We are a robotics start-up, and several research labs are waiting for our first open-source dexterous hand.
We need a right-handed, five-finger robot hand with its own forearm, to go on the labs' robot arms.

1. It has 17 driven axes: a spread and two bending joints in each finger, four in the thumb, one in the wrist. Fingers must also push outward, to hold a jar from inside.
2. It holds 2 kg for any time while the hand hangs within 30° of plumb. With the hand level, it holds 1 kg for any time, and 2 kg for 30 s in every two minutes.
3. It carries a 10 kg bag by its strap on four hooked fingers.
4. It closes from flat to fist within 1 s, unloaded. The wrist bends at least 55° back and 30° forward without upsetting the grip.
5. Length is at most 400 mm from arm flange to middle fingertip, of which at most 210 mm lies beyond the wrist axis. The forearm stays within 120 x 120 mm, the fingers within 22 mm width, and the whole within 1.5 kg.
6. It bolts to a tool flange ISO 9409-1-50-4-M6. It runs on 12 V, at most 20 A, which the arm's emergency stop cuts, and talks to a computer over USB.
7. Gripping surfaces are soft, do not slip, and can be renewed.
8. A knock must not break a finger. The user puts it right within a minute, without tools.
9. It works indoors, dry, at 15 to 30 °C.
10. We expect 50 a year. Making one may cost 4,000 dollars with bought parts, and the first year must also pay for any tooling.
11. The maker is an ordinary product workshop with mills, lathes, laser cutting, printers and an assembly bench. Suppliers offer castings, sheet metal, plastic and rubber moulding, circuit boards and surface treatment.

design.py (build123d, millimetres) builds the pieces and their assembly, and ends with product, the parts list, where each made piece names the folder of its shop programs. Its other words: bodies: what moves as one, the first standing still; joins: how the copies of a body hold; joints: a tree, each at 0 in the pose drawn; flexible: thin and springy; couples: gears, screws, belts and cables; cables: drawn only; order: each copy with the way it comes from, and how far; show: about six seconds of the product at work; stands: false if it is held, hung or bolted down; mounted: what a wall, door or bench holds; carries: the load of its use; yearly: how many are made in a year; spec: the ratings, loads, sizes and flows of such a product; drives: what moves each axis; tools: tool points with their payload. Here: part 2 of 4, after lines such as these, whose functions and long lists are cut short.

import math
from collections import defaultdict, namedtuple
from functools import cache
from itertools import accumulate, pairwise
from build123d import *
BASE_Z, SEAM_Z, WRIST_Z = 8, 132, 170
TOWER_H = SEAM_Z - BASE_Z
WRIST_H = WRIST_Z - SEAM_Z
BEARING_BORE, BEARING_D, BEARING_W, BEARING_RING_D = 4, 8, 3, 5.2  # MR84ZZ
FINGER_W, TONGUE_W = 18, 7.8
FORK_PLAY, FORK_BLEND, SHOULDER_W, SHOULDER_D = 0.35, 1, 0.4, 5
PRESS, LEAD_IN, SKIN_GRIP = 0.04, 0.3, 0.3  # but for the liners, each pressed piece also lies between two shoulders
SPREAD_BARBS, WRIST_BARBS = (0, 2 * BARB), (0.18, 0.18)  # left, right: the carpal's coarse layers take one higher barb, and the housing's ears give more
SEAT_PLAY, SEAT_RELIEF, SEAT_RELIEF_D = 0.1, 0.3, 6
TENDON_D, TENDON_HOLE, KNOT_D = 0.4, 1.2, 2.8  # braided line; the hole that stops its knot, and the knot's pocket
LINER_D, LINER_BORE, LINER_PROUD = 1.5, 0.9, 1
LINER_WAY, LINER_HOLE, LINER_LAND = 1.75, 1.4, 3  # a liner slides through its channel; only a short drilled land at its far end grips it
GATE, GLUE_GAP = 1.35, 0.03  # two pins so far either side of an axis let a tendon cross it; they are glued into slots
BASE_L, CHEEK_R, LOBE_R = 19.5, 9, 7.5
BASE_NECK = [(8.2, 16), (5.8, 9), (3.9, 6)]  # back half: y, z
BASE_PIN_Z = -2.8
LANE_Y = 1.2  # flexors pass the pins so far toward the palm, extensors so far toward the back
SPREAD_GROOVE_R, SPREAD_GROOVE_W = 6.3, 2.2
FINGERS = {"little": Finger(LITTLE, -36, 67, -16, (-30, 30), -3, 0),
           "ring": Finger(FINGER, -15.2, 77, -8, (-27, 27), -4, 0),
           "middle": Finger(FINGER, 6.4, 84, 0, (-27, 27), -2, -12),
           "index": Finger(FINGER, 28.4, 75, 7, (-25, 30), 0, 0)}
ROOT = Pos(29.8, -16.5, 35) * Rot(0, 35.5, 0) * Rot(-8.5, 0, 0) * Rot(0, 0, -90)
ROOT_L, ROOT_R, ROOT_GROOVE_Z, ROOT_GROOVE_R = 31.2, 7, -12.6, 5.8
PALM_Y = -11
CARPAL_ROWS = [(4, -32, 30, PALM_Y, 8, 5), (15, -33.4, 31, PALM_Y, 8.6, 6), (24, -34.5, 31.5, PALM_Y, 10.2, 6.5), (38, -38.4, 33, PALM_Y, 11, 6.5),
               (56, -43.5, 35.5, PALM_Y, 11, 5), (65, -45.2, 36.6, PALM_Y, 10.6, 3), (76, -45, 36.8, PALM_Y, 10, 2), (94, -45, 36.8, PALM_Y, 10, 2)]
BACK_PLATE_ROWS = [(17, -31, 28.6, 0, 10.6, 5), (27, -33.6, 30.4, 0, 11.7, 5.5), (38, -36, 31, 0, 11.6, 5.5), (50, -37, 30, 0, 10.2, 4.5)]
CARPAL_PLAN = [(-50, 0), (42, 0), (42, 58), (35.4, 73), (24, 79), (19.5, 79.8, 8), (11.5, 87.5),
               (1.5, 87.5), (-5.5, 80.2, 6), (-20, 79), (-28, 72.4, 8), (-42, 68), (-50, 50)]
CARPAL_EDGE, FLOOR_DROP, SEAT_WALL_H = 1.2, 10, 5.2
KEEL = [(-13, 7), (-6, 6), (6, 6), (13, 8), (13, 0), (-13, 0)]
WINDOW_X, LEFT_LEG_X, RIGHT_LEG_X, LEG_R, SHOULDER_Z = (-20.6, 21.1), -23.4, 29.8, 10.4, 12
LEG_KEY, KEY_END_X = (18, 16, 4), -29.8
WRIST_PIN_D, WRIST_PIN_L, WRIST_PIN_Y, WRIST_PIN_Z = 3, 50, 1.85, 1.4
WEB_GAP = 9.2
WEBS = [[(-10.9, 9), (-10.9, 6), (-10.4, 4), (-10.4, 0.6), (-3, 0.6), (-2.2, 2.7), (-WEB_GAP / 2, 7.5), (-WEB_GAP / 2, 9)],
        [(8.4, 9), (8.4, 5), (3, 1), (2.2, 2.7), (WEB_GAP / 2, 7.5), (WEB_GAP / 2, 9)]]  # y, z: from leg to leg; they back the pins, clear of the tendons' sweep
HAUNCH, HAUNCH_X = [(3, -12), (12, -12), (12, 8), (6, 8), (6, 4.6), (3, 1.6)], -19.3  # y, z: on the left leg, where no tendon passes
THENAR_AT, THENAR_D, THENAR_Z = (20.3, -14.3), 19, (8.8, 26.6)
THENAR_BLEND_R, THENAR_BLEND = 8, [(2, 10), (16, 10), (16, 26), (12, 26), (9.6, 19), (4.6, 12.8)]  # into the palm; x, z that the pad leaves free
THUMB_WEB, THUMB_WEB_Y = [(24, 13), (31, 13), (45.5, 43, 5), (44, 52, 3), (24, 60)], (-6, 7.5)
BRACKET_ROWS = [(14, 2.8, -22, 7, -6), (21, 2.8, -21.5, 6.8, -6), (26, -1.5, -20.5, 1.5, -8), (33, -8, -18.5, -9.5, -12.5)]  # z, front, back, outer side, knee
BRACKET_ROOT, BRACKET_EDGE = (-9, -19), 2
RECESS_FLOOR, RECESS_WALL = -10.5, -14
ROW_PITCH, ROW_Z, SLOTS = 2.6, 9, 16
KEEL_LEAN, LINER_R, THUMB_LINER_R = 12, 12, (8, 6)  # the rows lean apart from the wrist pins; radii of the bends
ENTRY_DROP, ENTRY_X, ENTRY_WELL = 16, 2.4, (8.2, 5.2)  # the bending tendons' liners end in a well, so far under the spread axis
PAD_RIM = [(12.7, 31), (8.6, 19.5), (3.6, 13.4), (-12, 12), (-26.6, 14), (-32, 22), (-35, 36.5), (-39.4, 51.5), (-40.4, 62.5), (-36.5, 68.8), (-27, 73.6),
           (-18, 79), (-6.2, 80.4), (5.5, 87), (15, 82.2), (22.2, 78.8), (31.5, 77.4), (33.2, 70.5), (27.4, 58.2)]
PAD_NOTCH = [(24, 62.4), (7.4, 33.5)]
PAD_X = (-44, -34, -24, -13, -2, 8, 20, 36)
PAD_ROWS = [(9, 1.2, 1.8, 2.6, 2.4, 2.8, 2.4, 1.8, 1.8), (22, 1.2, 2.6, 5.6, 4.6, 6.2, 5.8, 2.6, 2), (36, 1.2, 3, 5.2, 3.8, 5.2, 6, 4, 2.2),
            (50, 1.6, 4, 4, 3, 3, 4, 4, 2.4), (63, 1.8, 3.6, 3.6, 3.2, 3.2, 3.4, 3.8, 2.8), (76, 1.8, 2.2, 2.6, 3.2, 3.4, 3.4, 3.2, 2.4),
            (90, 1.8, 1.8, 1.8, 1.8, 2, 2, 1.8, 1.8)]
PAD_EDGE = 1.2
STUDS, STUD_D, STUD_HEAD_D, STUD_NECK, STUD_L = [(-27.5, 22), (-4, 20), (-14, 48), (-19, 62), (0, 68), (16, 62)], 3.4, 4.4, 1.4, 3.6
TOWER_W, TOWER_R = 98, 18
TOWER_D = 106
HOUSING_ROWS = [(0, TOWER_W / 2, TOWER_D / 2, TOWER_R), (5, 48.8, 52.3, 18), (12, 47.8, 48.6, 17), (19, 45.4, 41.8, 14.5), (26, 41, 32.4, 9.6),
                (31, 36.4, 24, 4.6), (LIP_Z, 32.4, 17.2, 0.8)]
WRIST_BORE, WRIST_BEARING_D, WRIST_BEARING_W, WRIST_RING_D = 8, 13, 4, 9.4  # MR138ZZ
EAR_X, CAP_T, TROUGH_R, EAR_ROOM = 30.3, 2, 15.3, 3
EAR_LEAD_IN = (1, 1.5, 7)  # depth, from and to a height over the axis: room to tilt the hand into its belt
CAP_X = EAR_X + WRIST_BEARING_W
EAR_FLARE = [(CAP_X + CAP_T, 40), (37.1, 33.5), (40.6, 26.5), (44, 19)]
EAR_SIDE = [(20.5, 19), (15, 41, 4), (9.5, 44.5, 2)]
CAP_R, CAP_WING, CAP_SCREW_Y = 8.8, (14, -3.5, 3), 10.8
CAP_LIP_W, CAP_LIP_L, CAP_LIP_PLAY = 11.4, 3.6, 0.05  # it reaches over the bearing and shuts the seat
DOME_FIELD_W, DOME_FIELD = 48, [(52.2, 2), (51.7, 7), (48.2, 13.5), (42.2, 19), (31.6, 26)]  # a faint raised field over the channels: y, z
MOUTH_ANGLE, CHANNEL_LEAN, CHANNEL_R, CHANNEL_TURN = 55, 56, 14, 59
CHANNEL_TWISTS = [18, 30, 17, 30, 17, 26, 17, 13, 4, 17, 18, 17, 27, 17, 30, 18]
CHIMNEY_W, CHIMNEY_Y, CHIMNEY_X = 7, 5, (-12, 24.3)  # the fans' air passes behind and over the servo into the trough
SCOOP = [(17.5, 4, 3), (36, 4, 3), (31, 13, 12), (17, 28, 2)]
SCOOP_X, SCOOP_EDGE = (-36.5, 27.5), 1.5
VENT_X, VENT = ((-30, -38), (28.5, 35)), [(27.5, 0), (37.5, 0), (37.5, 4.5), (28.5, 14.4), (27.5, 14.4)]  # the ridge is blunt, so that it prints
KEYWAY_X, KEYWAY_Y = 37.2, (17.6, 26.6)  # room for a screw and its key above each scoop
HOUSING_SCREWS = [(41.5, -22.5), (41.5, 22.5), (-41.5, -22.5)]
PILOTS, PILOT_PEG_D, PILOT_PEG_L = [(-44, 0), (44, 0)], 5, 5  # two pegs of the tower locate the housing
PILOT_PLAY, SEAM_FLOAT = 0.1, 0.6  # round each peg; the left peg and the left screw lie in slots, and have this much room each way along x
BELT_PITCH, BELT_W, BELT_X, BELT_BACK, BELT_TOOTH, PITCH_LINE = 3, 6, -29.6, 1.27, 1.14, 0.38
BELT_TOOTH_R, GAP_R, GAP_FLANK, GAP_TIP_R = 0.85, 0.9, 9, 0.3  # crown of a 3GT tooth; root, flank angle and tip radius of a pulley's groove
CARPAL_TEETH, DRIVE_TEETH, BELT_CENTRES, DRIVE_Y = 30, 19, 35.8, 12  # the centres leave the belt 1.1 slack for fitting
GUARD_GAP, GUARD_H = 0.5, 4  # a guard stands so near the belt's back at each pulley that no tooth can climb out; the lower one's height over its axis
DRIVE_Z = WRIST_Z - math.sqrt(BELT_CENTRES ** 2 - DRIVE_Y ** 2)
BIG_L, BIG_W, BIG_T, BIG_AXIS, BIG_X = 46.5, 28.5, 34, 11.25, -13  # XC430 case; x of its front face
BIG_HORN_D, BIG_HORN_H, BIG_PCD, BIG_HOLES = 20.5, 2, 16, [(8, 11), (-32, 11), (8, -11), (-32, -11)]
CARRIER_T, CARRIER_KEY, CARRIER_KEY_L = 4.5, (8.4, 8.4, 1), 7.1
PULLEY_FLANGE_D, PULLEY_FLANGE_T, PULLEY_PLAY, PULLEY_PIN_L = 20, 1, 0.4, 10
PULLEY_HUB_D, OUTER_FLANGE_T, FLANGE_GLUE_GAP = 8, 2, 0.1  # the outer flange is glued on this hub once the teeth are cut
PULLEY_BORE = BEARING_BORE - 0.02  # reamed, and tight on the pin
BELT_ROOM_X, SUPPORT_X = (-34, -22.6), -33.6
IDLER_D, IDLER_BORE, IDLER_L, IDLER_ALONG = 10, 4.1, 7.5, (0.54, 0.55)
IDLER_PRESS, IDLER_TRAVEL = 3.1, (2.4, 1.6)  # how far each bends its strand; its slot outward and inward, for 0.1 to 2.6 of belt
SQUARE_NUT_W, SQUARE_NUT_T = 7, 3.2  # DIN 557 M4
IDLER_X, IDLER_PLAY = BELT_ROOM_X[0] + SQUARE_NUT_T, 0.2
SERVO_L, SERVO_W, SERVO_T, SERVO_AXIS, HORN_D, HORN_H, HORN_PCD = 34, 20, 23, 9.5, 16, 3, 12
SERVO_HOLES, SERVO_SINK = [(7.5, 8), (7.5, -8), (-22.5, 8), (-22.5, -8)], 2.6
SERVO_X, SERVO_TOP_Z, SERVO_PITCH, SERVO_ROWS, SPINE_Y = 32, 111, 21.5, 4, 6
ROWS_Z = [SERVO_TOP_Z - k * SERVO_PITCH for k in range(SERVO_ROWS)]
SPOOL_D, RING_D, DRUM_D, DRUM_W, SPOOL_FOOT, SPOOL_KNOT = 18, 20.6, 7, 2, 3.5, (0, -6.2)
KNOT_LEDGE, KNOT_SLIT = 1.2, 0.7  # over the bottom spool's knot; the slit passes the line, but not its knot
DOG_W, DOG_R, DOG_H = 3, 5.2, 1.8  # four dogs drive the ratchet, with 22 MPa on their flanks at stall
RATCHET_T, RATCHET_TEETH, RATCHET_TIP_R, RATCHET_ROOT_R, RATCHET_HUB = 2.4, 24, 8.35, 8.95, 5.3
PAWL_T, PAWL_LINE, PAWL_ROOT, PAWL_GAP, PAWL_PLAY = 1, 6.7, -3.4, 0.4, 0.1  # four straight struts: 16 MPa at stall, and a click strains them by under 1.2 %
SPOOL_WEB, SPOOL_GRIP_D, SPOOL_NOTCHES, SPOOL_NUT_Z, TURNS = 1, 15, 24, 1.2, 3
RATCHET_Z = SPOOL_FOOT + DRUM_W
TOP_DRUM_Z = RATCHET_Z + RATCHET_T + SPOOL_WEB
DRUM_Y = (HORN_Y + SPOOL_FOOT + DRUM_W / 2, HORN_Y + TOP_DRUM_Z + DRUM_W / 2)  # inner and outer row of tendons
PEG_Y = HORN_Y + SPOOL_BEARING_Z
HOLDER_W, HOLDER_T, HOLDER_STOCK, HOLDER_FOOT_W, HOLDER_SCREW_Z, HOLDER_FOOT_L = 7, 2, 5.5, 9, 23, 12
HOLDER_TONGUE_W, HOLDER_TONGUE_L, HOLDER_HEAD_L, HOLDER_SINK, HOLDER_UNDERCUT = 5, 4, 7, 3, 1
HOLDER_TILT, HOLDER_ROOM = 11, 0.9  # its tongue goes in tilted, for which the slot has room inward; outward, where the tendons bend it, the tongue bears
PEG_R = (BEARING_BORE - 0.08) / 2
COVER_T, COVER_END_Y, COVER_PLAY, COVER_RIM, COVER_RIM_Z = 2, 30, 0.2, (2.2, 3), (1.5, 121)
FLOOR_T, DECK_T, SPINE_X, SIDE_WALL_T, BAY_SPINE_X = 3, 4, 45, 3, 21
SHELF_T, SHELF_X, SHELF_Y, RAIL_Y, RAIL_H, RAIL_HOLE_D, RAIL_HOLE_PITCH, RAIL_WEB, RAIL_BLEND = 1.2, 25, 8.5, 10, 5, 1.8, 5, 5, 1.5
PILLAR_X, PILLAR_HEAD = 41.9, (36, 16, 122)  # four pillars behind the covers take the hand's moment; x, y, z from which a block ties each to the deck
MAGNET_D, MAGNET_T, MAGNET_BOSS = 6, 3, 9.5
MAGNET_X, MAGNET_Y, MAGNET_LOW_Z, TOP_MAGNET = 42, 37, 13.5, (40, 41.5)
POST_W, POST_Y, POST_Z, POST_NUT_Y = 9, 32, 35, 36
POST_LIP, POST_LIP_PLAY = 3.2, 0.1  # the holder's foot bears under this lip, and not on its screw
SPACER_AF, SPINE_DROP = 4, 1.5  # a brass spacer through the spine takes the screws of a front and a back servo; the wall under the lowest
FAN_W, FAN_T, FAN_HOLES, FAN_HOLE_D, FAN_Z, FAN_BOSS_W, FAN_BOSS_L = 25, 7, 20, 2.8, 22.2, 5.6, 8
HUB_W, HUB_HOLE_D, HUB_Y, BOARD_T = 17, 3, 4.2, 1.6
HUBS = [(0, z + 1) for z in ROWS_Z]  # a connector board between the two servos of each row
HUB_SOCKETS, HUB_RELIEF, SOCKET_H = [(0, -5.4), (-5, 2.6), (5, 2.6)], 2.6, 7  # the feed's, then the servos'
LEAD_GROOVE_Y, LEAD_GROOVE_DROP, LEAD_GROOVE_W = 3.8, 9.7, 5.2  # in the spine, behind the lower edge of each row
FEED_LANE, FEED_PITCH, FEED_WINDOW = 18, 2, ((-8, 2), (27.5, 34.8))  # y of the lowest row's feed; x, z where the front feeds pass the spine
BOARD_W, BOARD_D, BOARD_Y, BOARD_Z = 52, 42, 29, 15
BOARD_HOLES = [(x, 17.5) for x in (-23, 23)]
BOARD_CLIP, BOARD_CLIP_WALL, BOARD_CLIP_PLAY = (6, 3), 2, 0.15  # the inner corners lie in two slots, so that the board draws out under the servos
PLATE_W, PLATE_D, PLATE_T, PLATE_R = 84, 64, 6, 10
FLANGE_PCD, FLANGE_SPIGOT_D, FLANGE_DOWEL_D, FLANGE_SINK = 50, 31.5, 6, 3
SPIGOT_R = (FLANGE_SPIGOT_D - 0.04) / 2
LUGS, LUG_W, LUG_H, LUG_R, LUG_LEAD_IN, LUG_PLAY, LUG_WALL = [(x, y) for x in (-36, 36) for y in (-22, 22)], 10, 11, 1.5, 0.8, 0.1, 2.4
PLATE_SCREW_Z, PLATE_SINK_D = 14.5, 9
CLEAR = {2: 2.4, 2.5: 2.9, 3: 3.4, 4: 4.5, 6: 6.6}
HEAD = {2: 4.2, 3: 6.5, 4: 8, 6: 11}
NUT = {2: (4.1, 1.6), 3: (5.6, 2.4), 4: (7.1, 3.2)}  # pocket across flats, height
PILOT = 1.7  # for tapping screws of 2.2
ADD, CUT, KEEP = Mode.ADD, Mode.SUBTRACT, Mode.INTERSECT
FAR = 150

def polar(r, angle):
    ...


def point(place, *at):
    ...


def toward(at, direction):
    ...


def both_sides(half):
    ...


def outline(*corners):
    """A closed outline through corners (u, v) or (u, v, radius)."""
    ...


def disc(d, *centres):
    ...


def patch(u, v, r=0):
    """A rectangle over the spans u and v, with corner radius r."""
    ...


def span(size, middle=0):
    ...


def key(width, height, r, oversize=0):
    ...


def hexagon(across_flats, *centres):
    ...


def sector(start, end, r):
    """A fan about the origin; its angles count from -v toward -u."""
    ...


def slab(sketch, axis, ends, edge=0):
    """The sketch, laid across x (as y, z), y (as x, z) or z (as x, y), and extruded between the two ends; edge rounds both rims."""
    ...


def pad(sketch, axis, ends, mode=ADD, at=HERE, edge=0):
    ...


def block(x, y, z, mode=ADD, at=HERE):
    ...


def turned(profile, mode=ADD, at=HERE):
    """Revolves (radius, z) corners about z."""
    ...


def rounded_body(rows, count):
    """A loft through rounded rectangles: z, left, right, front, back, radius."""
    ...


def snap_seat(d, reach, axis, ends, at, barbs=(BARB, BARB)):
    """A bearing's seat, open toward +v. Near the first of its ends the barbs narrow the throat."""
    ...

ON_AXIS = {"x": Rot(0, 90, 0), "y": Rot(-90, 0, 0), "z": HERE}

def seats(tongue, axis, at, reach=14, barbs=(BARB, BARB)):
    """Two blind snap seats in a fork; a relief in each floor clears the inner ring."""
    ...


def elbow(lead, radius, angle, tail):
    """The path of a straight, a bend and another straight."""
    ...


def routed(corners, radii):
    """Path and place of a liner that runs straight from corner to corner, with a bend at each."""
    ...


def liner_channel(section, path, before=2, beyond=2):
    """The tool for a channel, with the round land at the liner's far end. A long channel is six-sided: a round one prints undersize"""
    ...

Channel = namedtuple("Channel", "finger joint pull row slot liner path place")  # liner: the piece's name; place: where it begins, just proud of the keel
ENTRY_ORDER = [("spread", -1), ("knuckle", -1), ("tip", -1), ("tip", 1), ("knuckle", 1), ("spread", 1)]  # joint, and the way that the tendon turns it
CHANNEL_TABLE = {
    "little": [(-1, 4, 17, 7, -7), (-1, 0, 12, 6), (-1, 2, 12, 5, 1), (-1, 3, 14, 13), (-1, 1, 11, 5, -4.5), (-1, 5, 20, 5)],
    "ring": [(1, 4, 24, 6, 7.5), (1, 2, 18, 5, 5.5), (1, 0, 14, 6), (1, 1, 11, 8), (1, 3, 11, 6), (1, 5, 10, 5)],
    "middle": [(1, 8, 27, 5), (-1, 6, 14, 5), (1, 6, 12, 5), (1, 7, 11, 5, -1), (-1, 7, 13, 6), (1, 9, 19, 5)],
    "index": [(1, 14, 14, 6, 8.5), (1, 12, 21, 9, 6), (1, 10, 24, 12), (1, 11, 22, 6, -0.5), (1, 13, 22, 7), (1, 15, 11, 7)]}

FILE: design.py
# The thumb's channels bend out of the recess's floor: joint, pull, height of the first bend, straight from the last; then y, z on the root of the liner's end,
# and of the place that it points at: on the root's axis, or on a tangent to its groove
THUMB_ORDER = [("knuckle", 1, 16, 9, (-4, -6.5), (0, -5.6)), ("knuckle", -1, 15, 8, (-3.5, -9.5), (0, -7.3)),
               ("spread", 1, 14, 11.5, (-2, -5), (0, -7.3)), ("spread", -1, 15, 15, (-0.5, -8.5), (0, -3.6)),
               ("root", -1, 12, 9, (-4, ROOT_GROOVE_Z), (-6.2, ROOT_GROOVE_Z)), ("root", 1, 12, 9.5, (3.5, ROOT_GROOVE_Z), (6.2, ROOT_GROOVE_Z)),
               ("tip", 1, 12, 9, (2, -9), (0, -7.1)), ("tip", -1, 12, 9, (4, -7.5), (0, -6.1))]


def slot_x(slot, row):
    """The two rows alternate, so that their tendons pass each other between the wrist pins."""
    return (slot - (SLOTS - 1) / 2 - row / 4) * ROW_PITCH


def heading(start, along, bow_side):
    """The place at start whose z runs along, and whose x points to the palm (-1) or the back (1)."""
    along, aside = along.normalized(), Vector(0, bow_side, 0)
    return Plane(start, x_dir=aside - along * aside.dot(along), z_dir=along).location


def entry_place(finger):
    """On the spread axis, in line with the middle of the spread."""
    return Pos(finger.x, 0, finger.z) * Rot(0, finger.middle, 0)


def entry(finger, joint, pull):
    """The end of a finger's liner, and what it points at: the gap of the guide pins, or a tangent to the spread groove."""
    if joint == "spread":
        x = pull * (SPREAD_GROOVE_R + TENDON_D / 2)
        upright, aside = polar(1, finger.middle)
        ends = (x, 0, (x * aside - FLOOR_DROP + LINER_PROUD) / upright), (x, 0, 0)
    else:
        ends = (pull * ENTRY_X * (joint == "knuckle"), -pull * LANE_Y, -ENTRY_DROP), (0, -pull * LANE_Y, BASE_PIN_Z)
    return [point(entry_place(finger), *at) for at in ends]


def channel_to(end, aim, name, joint, pull, row, slot, knee, tail, *over):
    """From the keel, in line with the wrist pins' gap, to the end, in line with the aim."""
    start, first = (Vector(slot_x(slot, row), row * (z - WRIST_PIN_Z) * math.tan(math.radians(KEEL_LEAN)), z) for z in (ROW_Z - LINER_PROUD, knee))
    last = end + (end - aim).normalized() * tail
    half_way = [Vector((first.X + last.X) / 2, y, (first.Z + last.Z) / 2) for y in over]
    path, place = routed([start, first, *half_way, last, end], THUMB_LINER_R if name == "thumb" else [LINER_R] * 3)
    tendon_kind = ("extensor", "flexor") if joint in ("knuckle", "tip") else ("left", "right")
    return Channel(name, joint, pull, row, slot, f"{name.title()} {joint} {tendon_kind[pull > 0]} liner", path, place)


def all_channels():
    for name, finger in FINGERS.items():
        for (joint, pull), route in zip(ENTRY_ORDER, CHANNEL_TABLE[name]):
            yield channel_to(*entry(finger, joint, pull), name, joint, pull, *route)
    for slot, (joint, pull, knee, tail, end, aim) in enumerate(THUMB_ORDER, SLOTS // 2):
        yield channel_to(point(ROOT, RECESS_FLOOR + LINER_PROUD, *end), point(ROOT, 0, *aim), "thumb", joint, pull, -1, slot, knee, tail)


CHANNELS = list(all_channels())
CARPAL_PATHS = {c.liner: c.path for c in CHANNELS}


def stud_profile(play):
    neck, head = STUD_D / 2 + play, STUD_HEAD_D / 2 + play
    return [(0, 0), (neck, 0), (neck, STUD_NECK), (head, STUD_NECK + 0.5), (head, STUD_NECK + 1), (neck - 0.4, STUD_L + 2 * play), (0, STUD_L + 2 * play)]


@cache
def carpal_form():
    with BuildSketch() as plan:
        add(outline(*CARPAL_PLAN))
        add(disc(2 * LOBE_R, *((f.x, f.z) for f in FINGERS.values())))
    with BuildSketch() as swell:
        add(disc(THENAR_D - 0.2, THENAR_AT) + patch((0, THENAR_AT[0]), (PALM_Y + 0.1, 0)))
        fillet(swell.vertices().sort_by_distance((THENAR_AT[0] - THENAR_D / 2, PALM_Y, 0))[0], THENAR_BLEND_R)
    with BuildPart() as part:
        add(rounded_body(CARPAL_ROWS, 12))
        pad(plan.sketch, "y", span(FAR), KEEP)
        add(rounded_body(BACK_PLATE_ROWS, 6))
        # Thenar boss, back web and upper bracket carry the thumb's root
        pad(disc(THENAR_D, THENAR_AT), "z", THENAR_Z, edge=CARPAL_EDGE)
        add(slab(swell.sketch, "z", THENAR_Z) & slab(outline(*THENAR_BLEND), "y", span(FAR)))
        pad(outline(*THUMB_WEB), "y", THUMB_WEB_Y, edge=BRACKET_EDGE)
        loft([outline((front, outer, BRACKET_EDGE), (back, outer, BRACKET_EDGE), (back, BRACKET_ROOT[1]),
                      (min(BRACKET_ROOT[0], front - 4), BRACKET_ROOT[1]), (front, knee, 1))
              .moved(ROOT * Pos(0, 0, z)).face() for z, front, back, outer, knee in BRACKET_ROWS])
        pad(outline((RECESS_FLOOR, RECESS_WALL, 3), (FAR, RECESS_WALL), (FAR, FAR), (RECESS_FLOOR, FAR)), "z", span(ROOT_L + 2 * FORK_PLAY), CUT, ROOT)
        # Keel, and two legs down to the wrist axis
        pad(outline(*KEEL), "x", span(FAR), CUT)
        for ends in ((-FAR, LEFT_LEG_X), (RIGHT_LEG_X, FAR)):
            pad(disc(2 * TROUGH_R, (0, 0), (EAR_ROOM, 0)) + patch(span(FAR), (0, SHOULDER_Z)), "x", ends, CUT)
        for ends in ((LEFT_LEG_X, WINDOW_X[0]), (WINDOW_X[1], RIGHT_LEG_X - 0.6)):
            pad(disc(2 * LEG_R) + patch((-LEG_R, 0), (0, LEG_R)), "x", ends)
        block(WINDOW_X, span(WEB_GAP), (0, ROW_Z), CUT)
        pad(disc(2 * LEG_R) & outline(*HAUNCH), "x", (WINDOW_X[0], HAUNCH_X))
        for web in WEBS:
            pad(outline(*web), "x", (LEFT_LEG_X + 1, WINDOW_X[1] + 1))
    return part.part


def sharp(sketch, vertex):
    """Whether the sketch's rim has a corner at this vertex."""
    here = Vector(vertex)
    ways = [e % t for e in sketch.edges() for t in (0, 1) if (e @ t - here).length < 1e-4]
    return len(ways) == 2 and abs(ways[0].dot(ways[1])) < 0.999


def journal(shoulder):
    """The wrist shaft's end, from the face at |x| = shoulder through its bearing."""
    r = (WRIST_BORE + PRESS) / 2
    return [(0, shoulder), (WRIST_RING_D / 2, shoulder), (WRIST_RING_D / 2, EAR_X), (r, EAR_X), (r, CAP_X - LEAD_IN), (r - LEAD_IN, CAP_X), (0, CAP_X)]


WRIST_PINS = [(y, WRIST_PIN_Z) for y in (-WRIST_PIN_Y, WRIST_PIN_Y)]


def make_carpal():
    fingers = list(FINGERS.values())
    with BuildPart() as part:
        add(carpal_form())
        # One stepped slot takes the four base links; each has two seats and room to swing
        steps = [-FAR, *((a.x + b.x) / 2 for a, b in zip(fingers, fingers[1:])), FAR]
        floor = [(x, f.z - FLOOR_DROP) for f, ends in zip(fingers, zip(steps, steps[1:])) for x in ends]
        pad(outline(*floor, (FAR, FAR), (-FAR, FAR)), "y", span(TONGUE_W + 2 * FORK_PLAY), CUT)
        for f in fingers:
            lobe = Pos(f.x, 0, f.z) * Rot(0, f.lean, 0)
            seats(TONGUE_W, "y", lobe, LOBE_R + 1, SPREAD_BARBS)
            pad(key(*ENTRY_WELL, 1.5), "z", (-ENTRY_DROP - LINER_PROUD, -LOBE_R), CUT, entry_place(f))
            block(span(1.6 * LOBE_R), span(TONGUE_W + 2 * (SHOULDER_W + BEARING_W + SEAT_PLAY)), (SEAT_WALL_H, LOBE_R + 1), CUT, lobe)
            low, high = (f.middle + end for end in f.spread)
            for depth, reach, half in ((BASE_NECK[1][0] + 0.6, 14, 56), (CHEEK_R, 15, 44)):
                swing = (sector(180 + low - half, 180 + high + half, 2 * reach) & disc(2 * reach)) - disc(2 * LOBE_R + 0.4)
                pad(swing, "y", span(2 * depth), CUT, Pos(f.x, 0, f.z))
        seats(ROOT_L, "z", ROOT * Rot(0, 0, -90))
        # Wrist shaft: a journal at each end, and the pulley's key on the left
        turned(journal(RIGHT_LEG_X - 0.6), at=ON_AXIS["x"])
        pad(key(*LEG_KEY, PRESS), "x", (KEY_END_X, LEFT_LEG_X))
        turned(journal(-KEY_END_X), at=Rot(0, -90, 0))
        # The shoulder over that pulley is the belt's upper guard
        pad(disc(2 * guard_r(CARPAL_TEETH)) & patch(span(FAR), (SHOULDER_Z, FAR)), "x", (-FAR, LEFT_LEG_X), CUT)
        # The two pins between which the tendons cross go up a slot into round seats, and the tendons press them there
        seat = WRIST_PIN_D + 2 * GLUE_GAP
        slot = disc(seat, *WRIST_PINS) + patch(span(2 * WRIST_PIN_Y + seat), (-FAR, WRIST_PIN_Z)) + patch(span(2 * WRIST_PIN_Y), (0, WRIST_PIN_Z + 1))
        pad(slot, "x", span(WRIST_PIN_L + 0.4), CUT)
        for x, z in STUDS:
            turned(stud_profile(0.05), CUT, Pos(x, PALM_Y, z) * ON_AXIS["y"] * Pos(0, 0, -0.01))
        add([liner_channel(hexagon(LINER_WAY), c.path).moved(c.place) for c in CHANNELS], mode=CUT)
    return part.part

@cache
def pad_form():
    with BuildSketch() as plan:
        with BuildLine():
            Spline(*PAD_RIM)
            Polyline(PAD_RIM[-1], *PAD_NOTCH, PAD_RIM[0])
        make_face()
    with BuildPart() as part:
        sections = []
        for z, *thickness in PAD_ROWS:
            crown = [Vector(x, PALM_Y - t, z) for x, t in zip(PAD_X, thickness)]
            back = [crown[-1], Vector(PAD_X[-1], PALM_Y + 1, z), Vector(PAD_X[0], PALM_Y + 1, z), crown[0]]
            sections.append(Face(Wire([Edge.make_spline(crown), *(Edge.make_line(a, b) for a, b in zip(back, back[1:]))])))
        loft(sections)
        pad(plan.sketch, "y", (-FAR, PALM_Y), KEEP)
        crown = min(part.faces().sort_by(SortBy.AREA)[-2:], key=lambda face: face.center().Y)
        fillet(crown.edges().sort_by(SortBy.LENGTH)[-1], PAD_EDGE)
        pad(disc(THENAR_D + 0.2, THENAR_AT), "z", (0, PAD_NOTCH[-1][1]), CUT)
    return part.part


def make_palm_pad():
    with BuildPart() as part:
        add(pad_form())
        for x, z in STUDS:
            turned(stud_profile(0), at=Pos(x, PALM_Y, z) * ON_AXIS["y"])
    return part.part


# ======== Wrist drive

def pulley_r(teeth):
    return teeth * BELT_PITCH / (2 * math.pi) - PITCH_LINE


def guard_r(teeth):
    return pulley_r(teeth) + BELT_BACK + GUARD_GAP


def toothed(teeth):
    """A 3GT pulley's outline; the first groove lies on +u."""
    r = pulley_r(teeth)
    root = Vector(r - BELT_TOOTH + GAP_R, 0)
    foot = root + Vector(polar(GAP_R, 90 + GAP_FLANK))
    mouth = foot + Vector(polar(BELT_TOOTH, GAP_FLANK))
    groove = disc(2 * GAP_R, (root.X, 0)) + outline((foot.X, foot.Y), (mouth.X, mouth.Y), (mouth.X, -mouth.Y), (foot.X, -foot.Y))
    with BuildSketch() as sketch:
        Circle(r)
        with PolarLocations(0, teeth):
            add(groove, mode=CUT)
        fillet([v for v in sketch.vertices() if Vector(v).length > r - 0.01], GAP_TIP_R)
    return sketch.sketch


def make_carpal_pulley():
    with BuildPart() as part:
        pad(toothed(CARPAL_TEETH) - key(*LEG_KEY), "x", (KEY_END_X, LEFT_LEG_X))
        chamfer(part.faces().sort_by(Axis.X)[-1].inner_wires()[0].edges(), LEAD_IN)
    return part.part


DRIVE = Plane((BIG_X, DRIVE_Y, DRIVE_Z), x_dir=(0, 1, 0), z_dir=(-1, 0, 0)).location  # front face of the wrist servo, z along its shaft
BIG_SCREWS = [polar(BIG_PCD / 2, 90 * k) for k in range(4)]
PULLEY_Z = (BIG_X - BELT_X - BELT_W - PULLEY_PLAY, BIG_X - BELT_X + PULLEY_PLAY)
SUPPORT_Z = BIG_X - SUPPORT_X
PULLEY_PIN_Z = SUPPORT_Z + BEARING_W - PULLEY_PIN_L
CARRIER_TOP = BIG_HORN_H + CARRIER_T


def make_pulley_carrier():
    with BuildPart() as part:
        pad(disc(BIG_HORN_D), "z", (BIG_HORN_H, CARRIER_TOP))
        pad(disc(BIG_PCD - HEAD[2]), "z", (CARRIER_TOP, PULLEY_Z[0] - PULLEY_FLANGE_T))
        pad(key(*CARRIER_KEY, PRESS), "z", (CARRIER_TOP, CARRIER_TOP + CARRIER_KEY_L))
        chamfer(part.edges().group_by(Axis.Z)[-1], LEAD_IN)
        pad(disc(CLEAR[2], *BIG_SCREWS), "z", span(FAR), CUT)
    return part.part


def make_drive_pulley():
    low, high = PULLEY_Z
    with BuildPart() as part:
        pad(disc(PULLEY_FLANGE_D), "z", (low - PULLEY_FLANGE_T, low))
        pad(toothed(DRIVE_TEETH), "z", PULLEY_Z)
        pad(disc(PULLEY_HUB_D), "z", (high, SUPPORT_Z - SHOULDER_W))
        chamfer(part.edges().group_by(Axis.Z)[-1], LEAD_IN)
        pad(disc(BEARING_RING_D), "z", (high, SUPPORT_Z))
        pad(key(*CARRIER_KEY), "z", (0, CARRIER_TOP + CARRIER_KEY_L), CUT)
        pad(disc(PULLEY_BORE), "z", span(FAR), CUT)
        chamfer([edge for k in (0, -1) for edge in part.faces().sort_by(Axis.Z)[k].inner_wires()[0].edges()], LEAD_IN)
    return part.part


def make_pulley_flange():
    """Its bevel leads the belt in."""
    bore_r, rim_r = PULLEY_HUB_D / 2 + FLANGE_GLUE_GAP, PULLEY_FLANGE_D / 2
    with BuildPart() as part:
        turned([(bore_r, 0), (pulley_r(DRIVE_TEETH), 0), (rim_r, LEAD_IN), (rim_r, OUTER_FLANGE_T), (bore_r, OUTER_FLANGE_T)])
    return part.part


def pulleys(lift):
    """Centre (y, z) and radius of the carpal's and the drive's pulley, lifted off their rims by lift."""
    return (Vector(0, WRIST_Z), pulley_r(CARPAL_TEETH) + lift), (Vector(DRIVE_Y, DRIVE_Z), pulley_r(DRIVE_TEETH) + lift)


def strand(side, upper, lower):
    """Ends of the front (-1) or back (1) tangent to two circles; a negative radius is passed on its inner side."""
    (a, a_r), (b, b_r) = upper, lower
    out = Vector(polar(1, math.degrees(math.atan2(b.Y - a.Y, b.X - a.X) + side * math.acos((a_r - b_r) / (b - a).length))))
    return a + out * a_r, b + out * b_r


IDLERS = {side: a + (b - a) * along for side, along in zip((-1, 1), IDLER_ALONG) for a, b in [strand(side, *pulleys(BELT_BACK + IDLER_D / 2 - IDLER_PRESS))]}


def free_spans(side, lift):
    """The two straight spans of a strand, above and below its idler."""
    (upper, lower), idler = pulleys(lift), (IDLERS[side], lift - BELT_BACK - IDLER_D / 2)
    return strand(side, upper, idler), strand(side, idler, lower)


def belt_loop(lift, slack=False):
    """What the belt encloses, with the idlers set or drawn back."""
    front, back = (strand(side, *pulleys(lift)) if slack else sum(free_spans(side, lift), ()) for side in (-1, 1))
    with BuildSketch() as sketch:
        add([disc(2 * r, (at.X, at.Y)) for at, r in pulleys(lift)])
        add(outline(*((p.X, p.Y) for p in (*front, *back[::-1]))))
        if not slack:
            add(disc(IDLER_D + 2 * (BELT_BACK - lift), *((p.X, p.Y) for p in IDLERS.values())), mode=CUT)
    return sketch.sketch


def idler_slot(side, width):
    """Span in y of something of this width over an idler's whole travel."""
    return IDLERS[side].X + side * (IDLER_TRAVEL[0] + width / 2), IDLERS[side].X - side * (IDLER_TRAVEL[1] + width / 2)


def make_belt():
    """Its teeth are drawn on the free spans only"""
    with BuildSketch() as band:
        add(belt_loop(BELT_BACK))
        add(belt_loop(0), mode=CUT)
        for a, b in (*free_spans(-1, BELT_TOOTH_R - BELT_TOOTH), *free_spans(1, BELT_TOOTH_R - BELT_TOOTH)):
            teeth = [a + (b - a).normalized() * BELT_PITCH * (k + 0.5) for k in range(round((b - a).length / BELT_PITCH))]
            add(disc(2 * BELT_TOOTH_R, *((p.X, p.Y) for p in teeth if all((p - at).length > r for at, r in pulleys(BELT_TOOTH_R)))))
    with BuildPart() as part:
        pad(band.sketch.moved(Pos(0, -WRIST_Z)), "x", (BELT_X, BELT_X + BELT_W))
    return part.part


def make_idler_sleeve():
    with BuildPart() as part:
        pad(disc(IDLER_D) - disc(IDLER_BORE), "z", (0, IDLER_L))
    return part.part


# ======== Wrist housing, about the middle of the seam

MOUTH = Vector(0, WRIST_H) + Vector(polar(TROUGH_R - LINER_PROUD, MOUTH_ANGLE - 90))  # y, z: where the liners of the back face begin


def housing_path(outer):
    """From the trough down the dome, round a bend, and out under the housing over the inner or the outer row of drums."""
    down, out = polar(1, CHANNEL_LEAN)
    lead = (DRUM_Y[outer] - MOUTH.X - CHANNEL_R * (1 - down)) / out
    return elbow(lead, CHANNEL_R, CHANNEL_TURN, MOUTH.Y - lead * down - CHANNEL_R * out + LINER_PROUD)


def is_outer(face, slot):
    """Whether this slot serves a top spool. Of each pair, the slot nearer the middle takes the tendon that meets its drum on the far side."""
    offset = slot - (SLOTS - 1) / 2
    return (int(abs(offset)) % 2 == 0) == (face * offset < 0)


def housing_channel(face, slot):
    """The place where a channel's liner begins. The front face's channels are those of the back, turned round."""
    k = slot if face > 0 else SLOTS - 1 - slot
    twist = math.copysign(CHANNEL_TWISTS[k], k - (SLOTS - 1) / 2)
    down, out = polar(1, CHANNEL_LEAN)
    return Rot(0, 0, 90 - 90 * face) * heading(Vector(slot_x(k, -1), MOUTH.X, MOUTH.Y), Vector(0, out, -down), -1) * Rot(0, 0, -twist)


def cap_outline(play=0):
    wing, low, high = CAP_WING
    with BuildSketch() as sketch:
        Circle(CAP_R + play)
        add(patch(span(2 * (wing + play)), (low - play, high + play), 3 + play))
        fillet([v for v in sketch.vertices() if sharp(sketch.sketch, v)], 3 - play)
    return sketch.sketch


def seam_holes(shank, d, centres):
    """Round holes on the right; slots on the left, which take up what the two prints differ in width."""
    with BuildSketch() as sketch:
        with Locations(*(at for at in centres if at[0] > 0)):
            Circle(d / 2)
        with Locations(*(at for at in centres if at[0] < 0)):
            SlotOverall(shank + 2 * SEAM_FLOAT, d)
    return sketch.sketch


@cache
def housing_form():
    with BuildPart() as ear:
        with BuildSketch() as flare:
            with BuildLine():
                Spline(*EAR_FLARE, tangents=((0, -1), (0.4, -1)))
                Polyline(EAR_FLARE[-1], (EAR_X, EAR_FLARE[-1][1]), (EAR_X, WRIST_H + CAP_R), (EAR_FLARE[0][0], WRIST_H + CAP_R), EAR_FLARE[0])
            make_face()
        pad(flare.sketch, "y", span(FAR))
        pad(outline(*both_sides(EAR_SIDE)), "x", (0, FAR), KEEP)
    with BuildPart() as part:
        add(rounded_body([(z, -w, w, -d, d, r) for z, w, d, r in HOUSING_ROWS], 14))
        add([ear.part, ear.part.moved(Rot(0, 0, 180))])
        with BuildSketch() as field:
            with BuildLine():
                Spline(*DOME_FIELD)
                Polyline(DOME_FIELD[-1], (0, DOME_FIELD[-1][1]), (0, DOME_FIELD[0][1]), DOME_FIELD[0])
            make_face()
        for turn in (0, 180):
            pad(field.sketch, "x", span(DOME_FIELD_W), at=Rot(0, 0, turn))
        pad(disc(2 * TROUGH_R, (0, WRIST_H)), "x", span(2 * EAR_X), CUT)
    return part.part


def make_wrist_housing():
    down, axis = Pos(0, 0, -SEAM_Z), Pos(0, 0, WRIST_H)
    with BuildPart() as part:
        add(housing_form())
        # Four scoops with broken rims
        for side, wall in zip((-1, 1), SCOOP_X):
            for face in (-1, 1):
                pad(outline(*((face * y, *rest) for y, *rest in SCOOP)), "x", (wall, side * FAR), CUT)
                chamfer([e for e in part.edges(Select.NEW).filter_by(GeomType.BSPLINE) if e.center().Z < SCOOP[2][1]], SCOOP_EDGE)
        # Ears: snap seats open to the top, and the caps' recesses
        for side, vent in zip((-1, 1), VENT_X):
            snap_seat(WRIST_BEARING_D, 2 * CAP_R, "x", (side * (EAR_X - 0.1), side * CAP_X), axis, WRIST_BARBS)
            depth, low, high = EAR_LEAD_IN
            pad(outline((side * EAR_X, low), (side * (EAR_X + depth), high), (side * EAR_X, high)), "y", span(2 * TROUGH_R), CUT, axis)
            pad(cap_outline(0.2) + patch(span(4 * CAP_R), (0, FAR)), "x", (side * CAP_X, side * FAR), CUT, axis)
            pad(disc(PILOT, (-CAP_SCREW_Y, 0), (CAP_SCREW_Y, 0)), "x", (side * EAR_X, side * CAP_X), CUT, axis)
            for face in (-1, 1):
                pad(patch((side * KEYWAY_X, side * FAR), (face * KEYWAY_Y[0], face * KEYWAY_Y[1]), 3), "z", (SCOOP[0][1], FAR), CUT)
                pad(outline(*((face * y, z) for y, z in VENT)), "x", vent, CUT)
                slot = (face * (PEG_Y - HOLDER_ROOM), face * (PEG_Y + HOLDER_STOCK - HOLDER_T + 0.1))
                block(span(HOLDER_TONGUE_W + 0.2, side * SERVO_X), slot, (0, HOLDER_TONGUE_L + 0.6), CUT)
                pad(disc(MAGNET_D + 0.1, (side * TOP_MAGNET[0], face * TOP_MAGNET[1])), "z", (0, MAGNET_T), CUT)
        # The right peg's round hole places the housing, and the left peg's slot keeps it from turning
        pad(seam_holes(PILOT_PEG_D, PILOT_PEG_D + 2 * PILOT_PLAY, PILOTS), "z", (0, PILOT_PEG_L + 0.5), CUT)
        chamfer(part.edges(Select.LAST).group_by(Axis.Z)[0], LEAD_IN)
        # Rooms for the servo, its carrier and the belt, all open below
        block((BIG_AXIS - BIG_L - 0.2, BIG_AXIS + 0.2), (-BIG_W / 2 - 0.2, BIG_W), (-BIG_T, 0.2), CUT, down * DRIVE)
        pad(disc(BIG_HORN_D + 1.5) + patch(span(BIG_HORN_D + 1.5), (0, BIG_W)), "z", (0, BIG_X - BELT_ROOM_X[0]), CUT, down * DRIVE)
        for y in (-CHIMNEY_Y, CHIMNEY_Y):
            pad(patch(CHIMNEY_X, span(CHIMNEY_W, y), 1.5), "z", (0, WRIST_H), CUT)
        pad(belt_loop(BELT_BACK + GUARD_GAP, slack=True), "x", (-EAR_X, BELT_ROOM_X[1]), CUT, down)
        for side, (_, z, _) in IDLERS.items():
            r = IDLER_D / 2 + 0.5
            outside = idler_slot(side, 2 * r)[0]
            pad(outline((DRIVE_Y / 2, SEAM_Z), (outside, SEAM_Z), (outside, z + r, r), (DRIVE_Y / 2, z + r)), "x", (IDLER_X - 0.1, BELT_ROOM_X[1]), CUT, down)
        # The belt's lower guard stands behind the drive pulley
        block((-EAR_X, BELT_ROOM_X[1]), (DRIVE_Y + guard_r(DRIVE_TEETH), idler_slot(1, IDLER_D + 1)[0]), (SEAM_Z, DRIVE_Z + GUARD_H), at=down)
        snap_seat(BEARING_D, BIG_W, "z", (SUPPORT_Z, SUPPORT_Z + BEARING_W + 0.3), down * DRIVE)
        pad(disc(CLEAR[2.5], *(h for h in BIG_HOLES if h[1] < 0)), "z", (-BIG_T, -BIG_T - 10), CUT, down * DRIVE)
        # Tensioners: a slot for each screw, a channel for its square nut, a recess for its washer
        for side, (_, z, _) in IDLERS.items():
            pad(patch(idler_slot(side, CLEAR[4]), span(CLEAR[4], z), CLEAR[4] / 2 - 0.05), "x", (SCOOP_X[0], -EAR_X), CUT, down)
            block((BELT_ROOM_X[0], -EAR_X), idler_slot(side, SQUARE_NUT_W + 0.2), (SEAM_Z, z + SQUARE_NUT_W / 2 + 0.1), CUT, down)
            pad(patch(idler_slot(side, 9.6), span(9.6, z), 4.7), "x", (-FAR, SCOOP_X[0]), CUT, down)
        pad(seam_holes(4, CLEAR[4], HOUSING_SCREWS), "z", (0, SCOOP[0][1]), CUT)
        tubes = [liner_channel(hexagon(LINER_WAY).moved(Rot(0, 0, 30)), housing_path(outer)) for outer in (0, 1)]
        add([tubes[is_outer(face, slot)].moved(housing_channel(face, slot)) for face in (-1, 1) for slot in range(SLOTS)], mode=CUT)
    return part.part


def make_bearing_cap():
    with BuildPart() as part:
        pad(cap_outline(), "z", (0, CAP_T))
        chamfer(part.edges().group_by(Axis.Z)[-1], 0.4)
        pad(disc(WRIST_RING_D + 1.2), "z", (0, SEAT_RELIEF), CUT)
        pad((disc(2 * CAP_R) & patch(span(CAP_LIP_W), (0, FAR))) - disc(WRIST_BEARING_D + 2 * CAP_LIP_PLAY), "z", (-CAP_LIP_L, 0))
        with Locations(*((side * CAP_SCREW_Y, 0, CAP_T) for side in (-1, 1))):
            CounterSinkHole(CLEAR[2] / 2 - 0.1, 1.9, counter_sink_angle=90)
    return part.part


# ======== Tower and covers, about the middle of the base

UP = Pos(0, 0, -BASE_Z)  # takes heights above the flange to the tower's own
QUARTERS = [(side, face) for face in (-1, 1) for side in (-1, 1)]
INNER_X = TOWER_W / 2 - COVER_T - COVER_PLAY
SIDE_Y = COVER_END_Y - COVER_PLAY
FAN_X = TOWER_W / 2 - SIDE_WALL_T
FAN_SCREWS = [(y, FAN_Z - FAN_HOLES / 2) for y in span(FAN_HOLES)]
FLANGE_HOLES = [polar(FLANGE_PCD / 2, 45 + 90 * k) for k in range(4)]
BAY_Z = ROWS_Z[-1] - SERVO_W / 2
SPACERS = [(side * (SERVO_X + u), z + v) for side in (-1, 1) for z in ROWS_Z for u, v in SERVO_HOLES[:2]]
PLATE_SCREWS = [toward((math.copysign(TOWER_W / 2, x), y, PLATE_SCREW_Z), (x, 0, 0)) for x, y in LUGS]


def tower_plan(inset):
    return patch(span(TOWER_W - 2 * inset), span(TOWER_D - 2 * inset), TOWER_R - inset)


def nut_slot(across_flats, angle):
    """A nut's pocket with the slot that it slides in by, which opens toward the angle."""
    return (hexagon(across_flats) + patch((0, 1.2 * across_flats), span(across_flats))).moved(Rot(0, 0, angle))


def make_tower():
    deck, top = SEAM_Z - DECK_T, ROWS_Z[0] + SERVO_W / 2
    levels = [ROWS_Z[0] + SERVO_PITCH * (0.5 - k) for k in range(SERVO_ROWS + 1)]
    rails = [*levels[1:-1], BAY_Z + RAIL_H / 2]
    # On each flank a web joins the rails, and blends into them
    with BuildSketch() as web:
        add(patch(span(2 * SPINE_Y), (BAY_Z, deck)))
        for high, low in zip([top - 2, *(z - RAIL_H / 2 for z in rails)], (z + RAIL_H / 2 for z in rails)):
            add([patch((face * RAIL_WEB / 2, face * FAR), (low, high), RAIL_BLEND) for face in (-1, 1)], mode=CUT)
    with BuildPart() as part:
        # Floor, side walls of the bay, spine and deck
        with BuildSketch() as floor:
            add(tower_plan(COVER_T + COVER_PLAY))
            add(patch(span(TOWER_W), span(2 * SIDE_Y)))
            for side, face in QUARTERS:
                add(patch((side * (MAGNET_X - MAGNET_BOSS / 2 - COVER_PLAY), side * FAR), (face * MAGNET_Y, face * FAR)), mode=CUT)
            add(disc(HEAD[6], *FLANGE_HOLES), mode=CUT)
        pad(floor.sketch, "z", (0, FLOOR_T))
        block(span(2 * BAY_SPINE_X), span(2 * SPINE_Y), (BASE_Z, BAY_Z), at=UP)
        block(span(2 * SPINE_X), span(2 * SPINE_Y), (BAY_Z - SPINE_DROP, deck), at=UP)
        block(span(TOWER_W), span(2 * SIDE_Y), (deck, SEAM_Z), at=UP)
        for side in (-1, 1):
            block((side * FAN_X, side * TOWER_W / 2), span(2 * SIDE_Y), (BASE_Z, BAY_Z), at=UP)
            tab = outline(*both_sides([(RAIL_Y + 5, SEAM_Z), (RAIL_Y + 5, deck), (RAIL_Y, deck, 4), (RAIL_Y, top - 2)]))
            pad(tab, "x", (side * (SERVO_X + SERVO_AXIS + 0.3), side * TOWER_W / 2), at=UP)
            for z in rails:
                block((side * (SERVO_X + SERVO_AXIS + 0.3), side * TOWER_W / 2), span(2 * RAIL_Y), span(RAIL_H, z), at=UP)
            pad(web.sketch, "x", (side * SPINE_X, side * TOWER_W / 2), at=UP)
            pad(disc(RAIL_HOLE_D, *((k * RAIL_HOLE_PITCH, z) for k in (-1, 0, 1) for z in levels[:-1])), "x", (side * SPINE_X, side * FAR), CUT, UP)
            # Shelves between the servos, and a window behind each
            for z in levels[1:-1]:
                block((side * SHELF_X, side * SPINE_X), span(2 * SHELF_Y), span(SHELF_T, z), at=UP)
            for z in ROWS_Z:
                pad(patch((side * (HUB_W / 2 + 3), side * (SERVO_X + 4)), span(SERVO_W - 4, z), 3), "y", span(FAR), CUT, UP)
            # The fan goes up through the floor, between its grille and two bosses
            with BuildSketch() as grille:
                Circle(FAN_W / 2 - 1)
                with GridLocations(4.6, 1, 4, 1):
                    Rectangle(1.4, FAN_W, mode=CUT)
            pad(grille.sketch, "x", (side * FAN_X, side * FAR), CUT, UP * Pos(0, 0, FAN_Z))
            block((side * (FAN_X - FAN_T - 0.3), side * FAN_X), span(FAN_W + 0.6), (0, FLOOR_T), CUT)
            boss = (side * (FAN_X - FAN_T - FAN_BOSS_L), side * (FAN_X - FAN_T))
            for y, z in FAN_SCREWS:
                block(boss, span(FAN_BOSS_W, y), (BASE_Z, z + FAN_BOSS_W / 2), at=UP)
            pad(disc(PILOT, *FAN_SCREWS), "x", boss, CUT, UP)
            pad(disc(CLEAR[2], *FAN_SCREWS), "x", (side * FAN_X, side * FAR), CUT, UP)
        pad(hexagon(SPACER_AF - PRESS, *SPACERS), "y", span(2 * SPINE_Y), CUT, UP)
        for side, face in QUARTERS:
            # A pillar from floor to deck; at its foot, a cross wall with a magnet for the cover
            outside, head_x, head_y, head_z = side * (INNER_X - 0.1), *PILLAR_HEAD
            block((side * PILLAR_X, outside), (face * (SIDE_Y - 1), face * MAGNET_Y), (BASE_Z, head_z), at=UP)
            block((side * head_x, outside), (face * head_y, face * MAGNET_Y), (head_z, SEAM_Z), at=UP)
            block((side * SERVO_X, outside), (face * (SIDE_Y - 1), face * MAGNET_Y), (BASE_Z, POST_Z), at=UP)
            pad(disc(MAGNET_D + 0.1, (side * MAGNET_X, MAGNET_LOW_Z)), "y", (face * (MAGNET_Y - MAGNET_T), face * MAGNET_Y), CUT, UP)
            # The spool holder's post is the end of a rib that runs from the lug's block through that wall; its nut slides in from the middle
            post, lip = UP * Pos(side * SERVO_X, 0, HOLDER_SCREW_Z), HOLDER_SCREW_Z + HOLDER_FOOT_L / 2 + POST_LIP_PLAY
            heel = abs(LUGS[0][1]) - LUG_W / 2 - LUG_WALL
            rib = [(heel, BASE_Z), (PEG_Y, BASE_Z), (PEG_Y, lip), (PEG_Y + POST_LIP - LEAD_IN, lip), (PEG_Y + POST_LIP, lip + LEAD_IN), (PEG_Y + POST_LIP, POST_Z),
                   (POST_Y, POST_Z), (heel, BASE_Z + LUG_H + LUG_WALL)]
            pad(outline(*((face * y, z) for y, z in rib)), "x", span(POST_W, side * SERVO_X), at=UP)
            pad(disc(CLEAR[3]), "y", (face * (POST_Y - 1), face * PEG_Y), CUT, post)
            pad(nut_slot(NUT[3][0], 90 + 90 * side), "y", (face * (POST_NUT_Y - 0.2), face * (POST_NUT_Y + NUT[3][1])), CUT, post)
        # Room for the wrist servo, its pulley and their air
        block((SUPPORT_X - BEARING_W - 1, CHIMNEY_X[1]), span(BIG_L + 2), (DRIVE_Z - BIG_W / 2 - 0.1, SEAM_Z), CUT, UP)
        # The housing's pilots, and slots that grip its nuts
        for x, y in PILOTS:
            r = PILOT_PEG_D / 2
            turned([(0, 0), (r, 0), (r, PILOT_PEG_L - 0.6), (r - 0.6, PILOT_PEG_L), (0, PILOT_PEG_L)], at=Pos(x, y, TOWER_H))
        for x, y in HOUSING_SCREWS:
            pad(nut_slot(NUT[4][0] - 0.1 - PRESS, 180 * (x > 0)), "z", (deck - NUT[4][1], deck), CUT, UP * Pos(x, y))
        pad(disc(CLEAR[4], *HOUSING_SCREWS), "z", (PILLAR_HEAD[2], SEAM_Z), CUT, UP)
        # Sockets for the arm plate's lugs, and the countersunk holes of their screws
        for (x, y), screw in zip(LUGS, PLATE_SCREWS):
            block((x - math.copysign(LUG_W / 2 + LUG_WALL, x), math.copysign(FAN_X, x)), span(LUG_W + 2 * LUG_WALL, y), (0, LUG_H + LUG_WALL))
            pad(key(LUG_W, LUG_W, LUG_R, 2 * LUG_PLAY), "z", (0, LUG_H + 0.3), CUT, Pos(x, y))
            r, sink, depth = CLEAR[4] / 2, PLATE_SINK_D / 2, TOWER_W / 2 - abs(x)
            turned([(0, 0), (sink, 0), (r, r - sink), (r, -depth), (0, -depth)], CUT, UP * screw)
        # Square pockets for the connector boards: a ledge all round, a peg in the middle, room for the solder tails
        with BuildSketch() as pockets:
            with Locations(*HUBS):
                Rectangle(HUB_W + 0.4, HUB_W + 0.4)
        with BuildSketch() as reliefs:
            with Locations(*HUBS):
                Rectangle(HUB_W - 1.6, HUB_W - 1.6)
                Circle(HUB_HOLE_D / 2 + 0.8, mode=CUT)
        for face in (-1, 1):
            pad(pockets.sketch, "y", (face * HUB_Y, face * SPINE_Y), CUT, UP)
            pad(reliefs.sketch, "y", (face * (HUB_Y - HUB_RELIEF), face * HUB_Y), CUT, UP)
            pad(disc(HUB_HOLE_D + PRESS, *HUBS), "y", (face * HUB_Y, face * SPINE_Y), at=UP)
            # Grooves, in which the servos' leads run to the middle
            for z in ROWS_Z:
                block(span(2 * SHELF_X), (face * LEAD_GROOVE_Y, face * SPINE_Y), span(LEAD_GROOVE_W, z - LEAD_GROOVE_DROP), CUT, UP)
        pad(patch(*FEED_WINDOW, 1), "y", span(2 * SPINE_Y), CUT, UP)
        # The controller slides into two slotted posts, and is screwed down at its outer corners
        (wide, deep), corner_x, corner_y = BOARD_CLIP, BOARD_W / 2 + BOARD_CLIP_PLAY, BOARD_Y - BOARD_D / 2 - BOARD_CLIP_PLAY
        roof = BOARD_Z + BOARD_T + BOARD_CLIP_PLAY
        for side in (-1, 1):
            block((side * (corner_x - wide), side * (corner_x + BOARD_CLIP_WALL)), (SPINE_Y - 1, corner_y + deep), (BASE_Z, roof + BOARD_CLIP_WALL), at=UP)
        slot = [(corner_y, BOARD_Z), (corner_y + deep, BOARD_Z), (corner_y + deep, roof + 0.5), (corner_y + deep - 1, roof), (corner_y, roof)]
        pad(outline(*slot), "x", span(2 * corner_x), CUT, UP)
        bosses = [(x, BOARD_Y + y) for x, y in BOARD_HOLES]
        pad(disc(5.5, *bosses), "z", (BASE_Z, BOARD_Z), at=UP)
        pad(disc(PILOT, *bosses), "z", (BASE_Z + 1, BOARD_Z), CUT, UP)
    return part.part

def make_cover(ports=()):
    """The cover of the +y face; the front one, without ports, is turned round."""
    top, half, ledge = TOWER_H - COVER_PLAY, MAGNET_BOSS / 2, MAGNET_D / 2 + 1.2
    with BuildPart() as fittings:
        for side in (-1, 1):
            wall, inner, under = side * TOWER_W / 2, side * (TOP_MAGNET[0] - ledge), top - MAGNET_T - 1.2
            block((side * (MAGNET_X - half), wall), (MAGNET_Y, FAR), (0, MAGNET_LOW_Z - BASE_Z + half))
            pad(outline((inner, top), (wall, top), (wall, under - abs(wall - inner)), (inner, under)), "y", (TOP_MAGNET[1] - ledge, FAR))
        pad(tower_plan(COVER_T / 2), "z", (0, top), KEEP)
    with BuildPart() as part:
        pad(tower_plan(0) - tower_plan(COVER_T), "z", (0, top))
        block(span(FAR), (-FAR, COVER_END_Y), (0, top), CUT)
        add(fittings.part)
        for side in (-1, 1):
            # A raised rim stiffens each free edge
            proud, wide = COVER_RIM
            x, (low, high) = side * TOWER_W / 2, COVER_RIM_Z
            pad(outline((x, low - 1), (x + side * proud, low + 1.2), (x + side * proud, high), (x, high)), "y", (COVER_END_Y, COVER_END_Y + wide))
            pad(disc(MAGNET_D + 0.1, (side * MAGNET_X, MAGNET_LOW_Z - BASE_Z)), "y", (MAGNET_Y, MAGNET_Y + MAGNET_T), CUT)
            pad(disc(MAGNET_D + 0.1, (side * TOP_MAGNET[0], TOP_MAGNET[1])), "z", (top - MAGNET_T, top), CUT)
        for x, z, width, height, r in ports:
            pad(patch(span(width, x), span(height, BOARD_Z + BOARD_T + z - BASE_Z), r), "y", (MAGNET_Y, FAR), CUT)
    return part.part


def make_arm_plate():
    """Its spigot, four holes and dowel hole mate with ISO 9409-1-50-4-M6."""
    under = BASE_Z - PLATE_T
    with BuildPart() as part:
        with BuildSketch(Plane.XY.offset(under)):
            RectangleRounded(PLATE_W, PLATE_D, PLATE_R)
        extrude(amount=PLATE_T)
        with BuildSketch():
            Circle(SPIGOT_R)
        extrude(amount=under)
        chamfer(part.edges().group_by(Axis.Z)[0], LEAD_IN)
        with Locations(*((x, y, BASE_Z) for x, y in FLANGE_HOLES)):
            CounterBoreHole(CLEAR[6] / 2, HEAD[6] / 2, FLANGE_SINK)
        with Locations((FLANGE_PCD / 2, 0, BASE_Z)):
            Hole(FLANGE_DOWEL_D / 2)
        # Four lugs, each tapped M4 across
        with BuildSketch(Plane.XY.offset(BASE_Z)):
            with Locations(*LUGS):
                RectangleRounded(LUG_W, LUG_W, LUG_R)
        extrude(amount=LUG_H)
        chamfer(part.edges().group_by(Axis.Z)[-1], LUG_LEAD_IN)
        pad(disc(4, *{(y, PLATE_SCREW_Z) for _, y in LUGS}), "x", span(PLATE_W), CUT)
    return part.part


HOLDER_TOP = SEAM_Z - HOLDER_SCREW_Z
PEGS = [(z - HOLDER_SCREW_Z, 0) for z in ROWS_Z]


def holder_outline():
    foot, tongue = HOLDER_FOOT_L / 2, HOLDER_TOP + HOLDER_TONGUE_L
    half = [(-foot, HOLDER_FOOT_W / 2, 2), (foot, HOLDER_FOOT_W / 2), (foot + 6, HOLDER_W / 2), (HOLDER_TOP - 4, HOLDER_W / 2), (HOLDER_TOP, HOLDER_TONGUE_W / 2),
            (tongue, HOLDER_TONGUE_W / 2, 1)]
    return [*half, *((u, -v, *r) for u, v, *r in reversed(half))]


def make_spool_holder():
    """x runs from its screw up the tower; the pegs stand toward +z, their ends at HOLDER_STOCK."""
    r = PEG_R
    with BuildPart() as part:
        pad(outline(*holder_outline()), "z", (0, HOLDER_STOCK))
        block((HOLDER_FOOT_L / 2, HOLDER_TOP - HOLDER_HEAD_L), span(FAR), (HOLDER_T, FAR), CUT)
        block((HOLDER_TOP - HOLDER_UNDERCUT, FAR), span(FAR), (0, HOLDER_T), CUT)
        for u, v in PEGS:
            shoulder = HOLDER_STOCK - BEARING_W
            turned([(0, HOLDER_T), (SHOULDER_D / 2, HOLDER_T), (SHOULDER_D / 2, shoulder), (r, shoulder), (r, HOLDER_STOCK - LEAD_IN), (r - LEAD_IN, HOLDER_STOCK),
                    (0, HOLDER_STOCK)], at=Pos(u, v))
        with Locations(Rot(180, 0, 0)):
            CounterBoreHole(CLEAR[3] / 2, HEAD[3] / 2, HOLDER_SINK)
    return part.part


def make_connector_board():
    with BuildPart() as part:
        with BuildSketch():
            Rectangle(HUB_W, HUB_W)
            Circle(HUB_HOLE_D / 2, mode=CUT)
        extrude(amount=BOARD_T)
    return part.part


def make_controller_board():
    with BuildPart() as part:
        with BuildSketch():
            Rectangle(BOARD_W, BOARD_D)
            with Locations(*BOARD_HOLES):
                Circle(CLEAR[2] / 2, mode=CUT)
        extrude(amount=BOARD_T)
    return part.part


# ======== Spool stack, on the horn's face

HORN_HOLES = [polar(HORN_PCD / 2, 90 * k) for k in range(4)]
SPOOL_SCREW_Z, RETAINING_Z = SPOOL_FOOT - 2, TOP_DRUM_Z + 0.2


def dogs(oversize=0):
    """A cross on the drum's core; its arms stand between the screws."""
    arm = key(2 * DOG_R, DOG_W, 0.6, oversize)
    return disc(DRUM_D + oversize) + arm.moved(Rot(0, 0, 45)) + arm.moved(Rot(0, 0, -45))


def make_bottom_spool():
    with BuildPart() as part:
        pad(disc(SPOOL_D), "z", (0, SPOOL_FOOT))
        pad(disc(DRUM_D), "z", (SPOOL_FOOT, RATCHET_Z))
        pad(dogs(), "z", (RATCHET_Z, RATCHET_Z + DOG_H))
        pad(disc(CLEAR[2] - 0.2), "z", span(FAR), CUT)
        pad(hexagon(NUT[2][0]), "z", (0, SPOOL_NUT_Z + NUT[2][1]), CUT)
        with Locations(*((u, v, SPOOL_FOOT) for u, v in HORN_HOLES[:3])):
            CounterBoreHole(CLEAR[2] / 2 - 0.1, HEAD[2] / 2, SPOOL_FOOT - SPOOL_SCREW_Z)
        # The knot's pocket, at the fourth place, is open to the rim: the line is knotted outside and hooked in, with the whole stack on the servo
        to_rim = (SPOOL_KNOT[1], -SPOOL_D)
        pad(disc(TENDON_HOLE, SPOOL_KNOT) + patch(span(KNOT_SLIT), to_rim), "z", (0, SPOOL_FOOT), CUT)
        pad(disc(KNOT_D, SPOOL_KNOT) + patch(span(KNOT_D), to_rim), "z", (0, SPOOL_FOOT - KNOT_LEDGE), CUT)
    return part.part


PAWL_R = RATCHET_ROOT_R - PAWL_PLAY
PAWL_ANGLE = math.degrees(math.asin(PAWL_LINE / PAWL_R))  # where a pawl's end meets its tooth
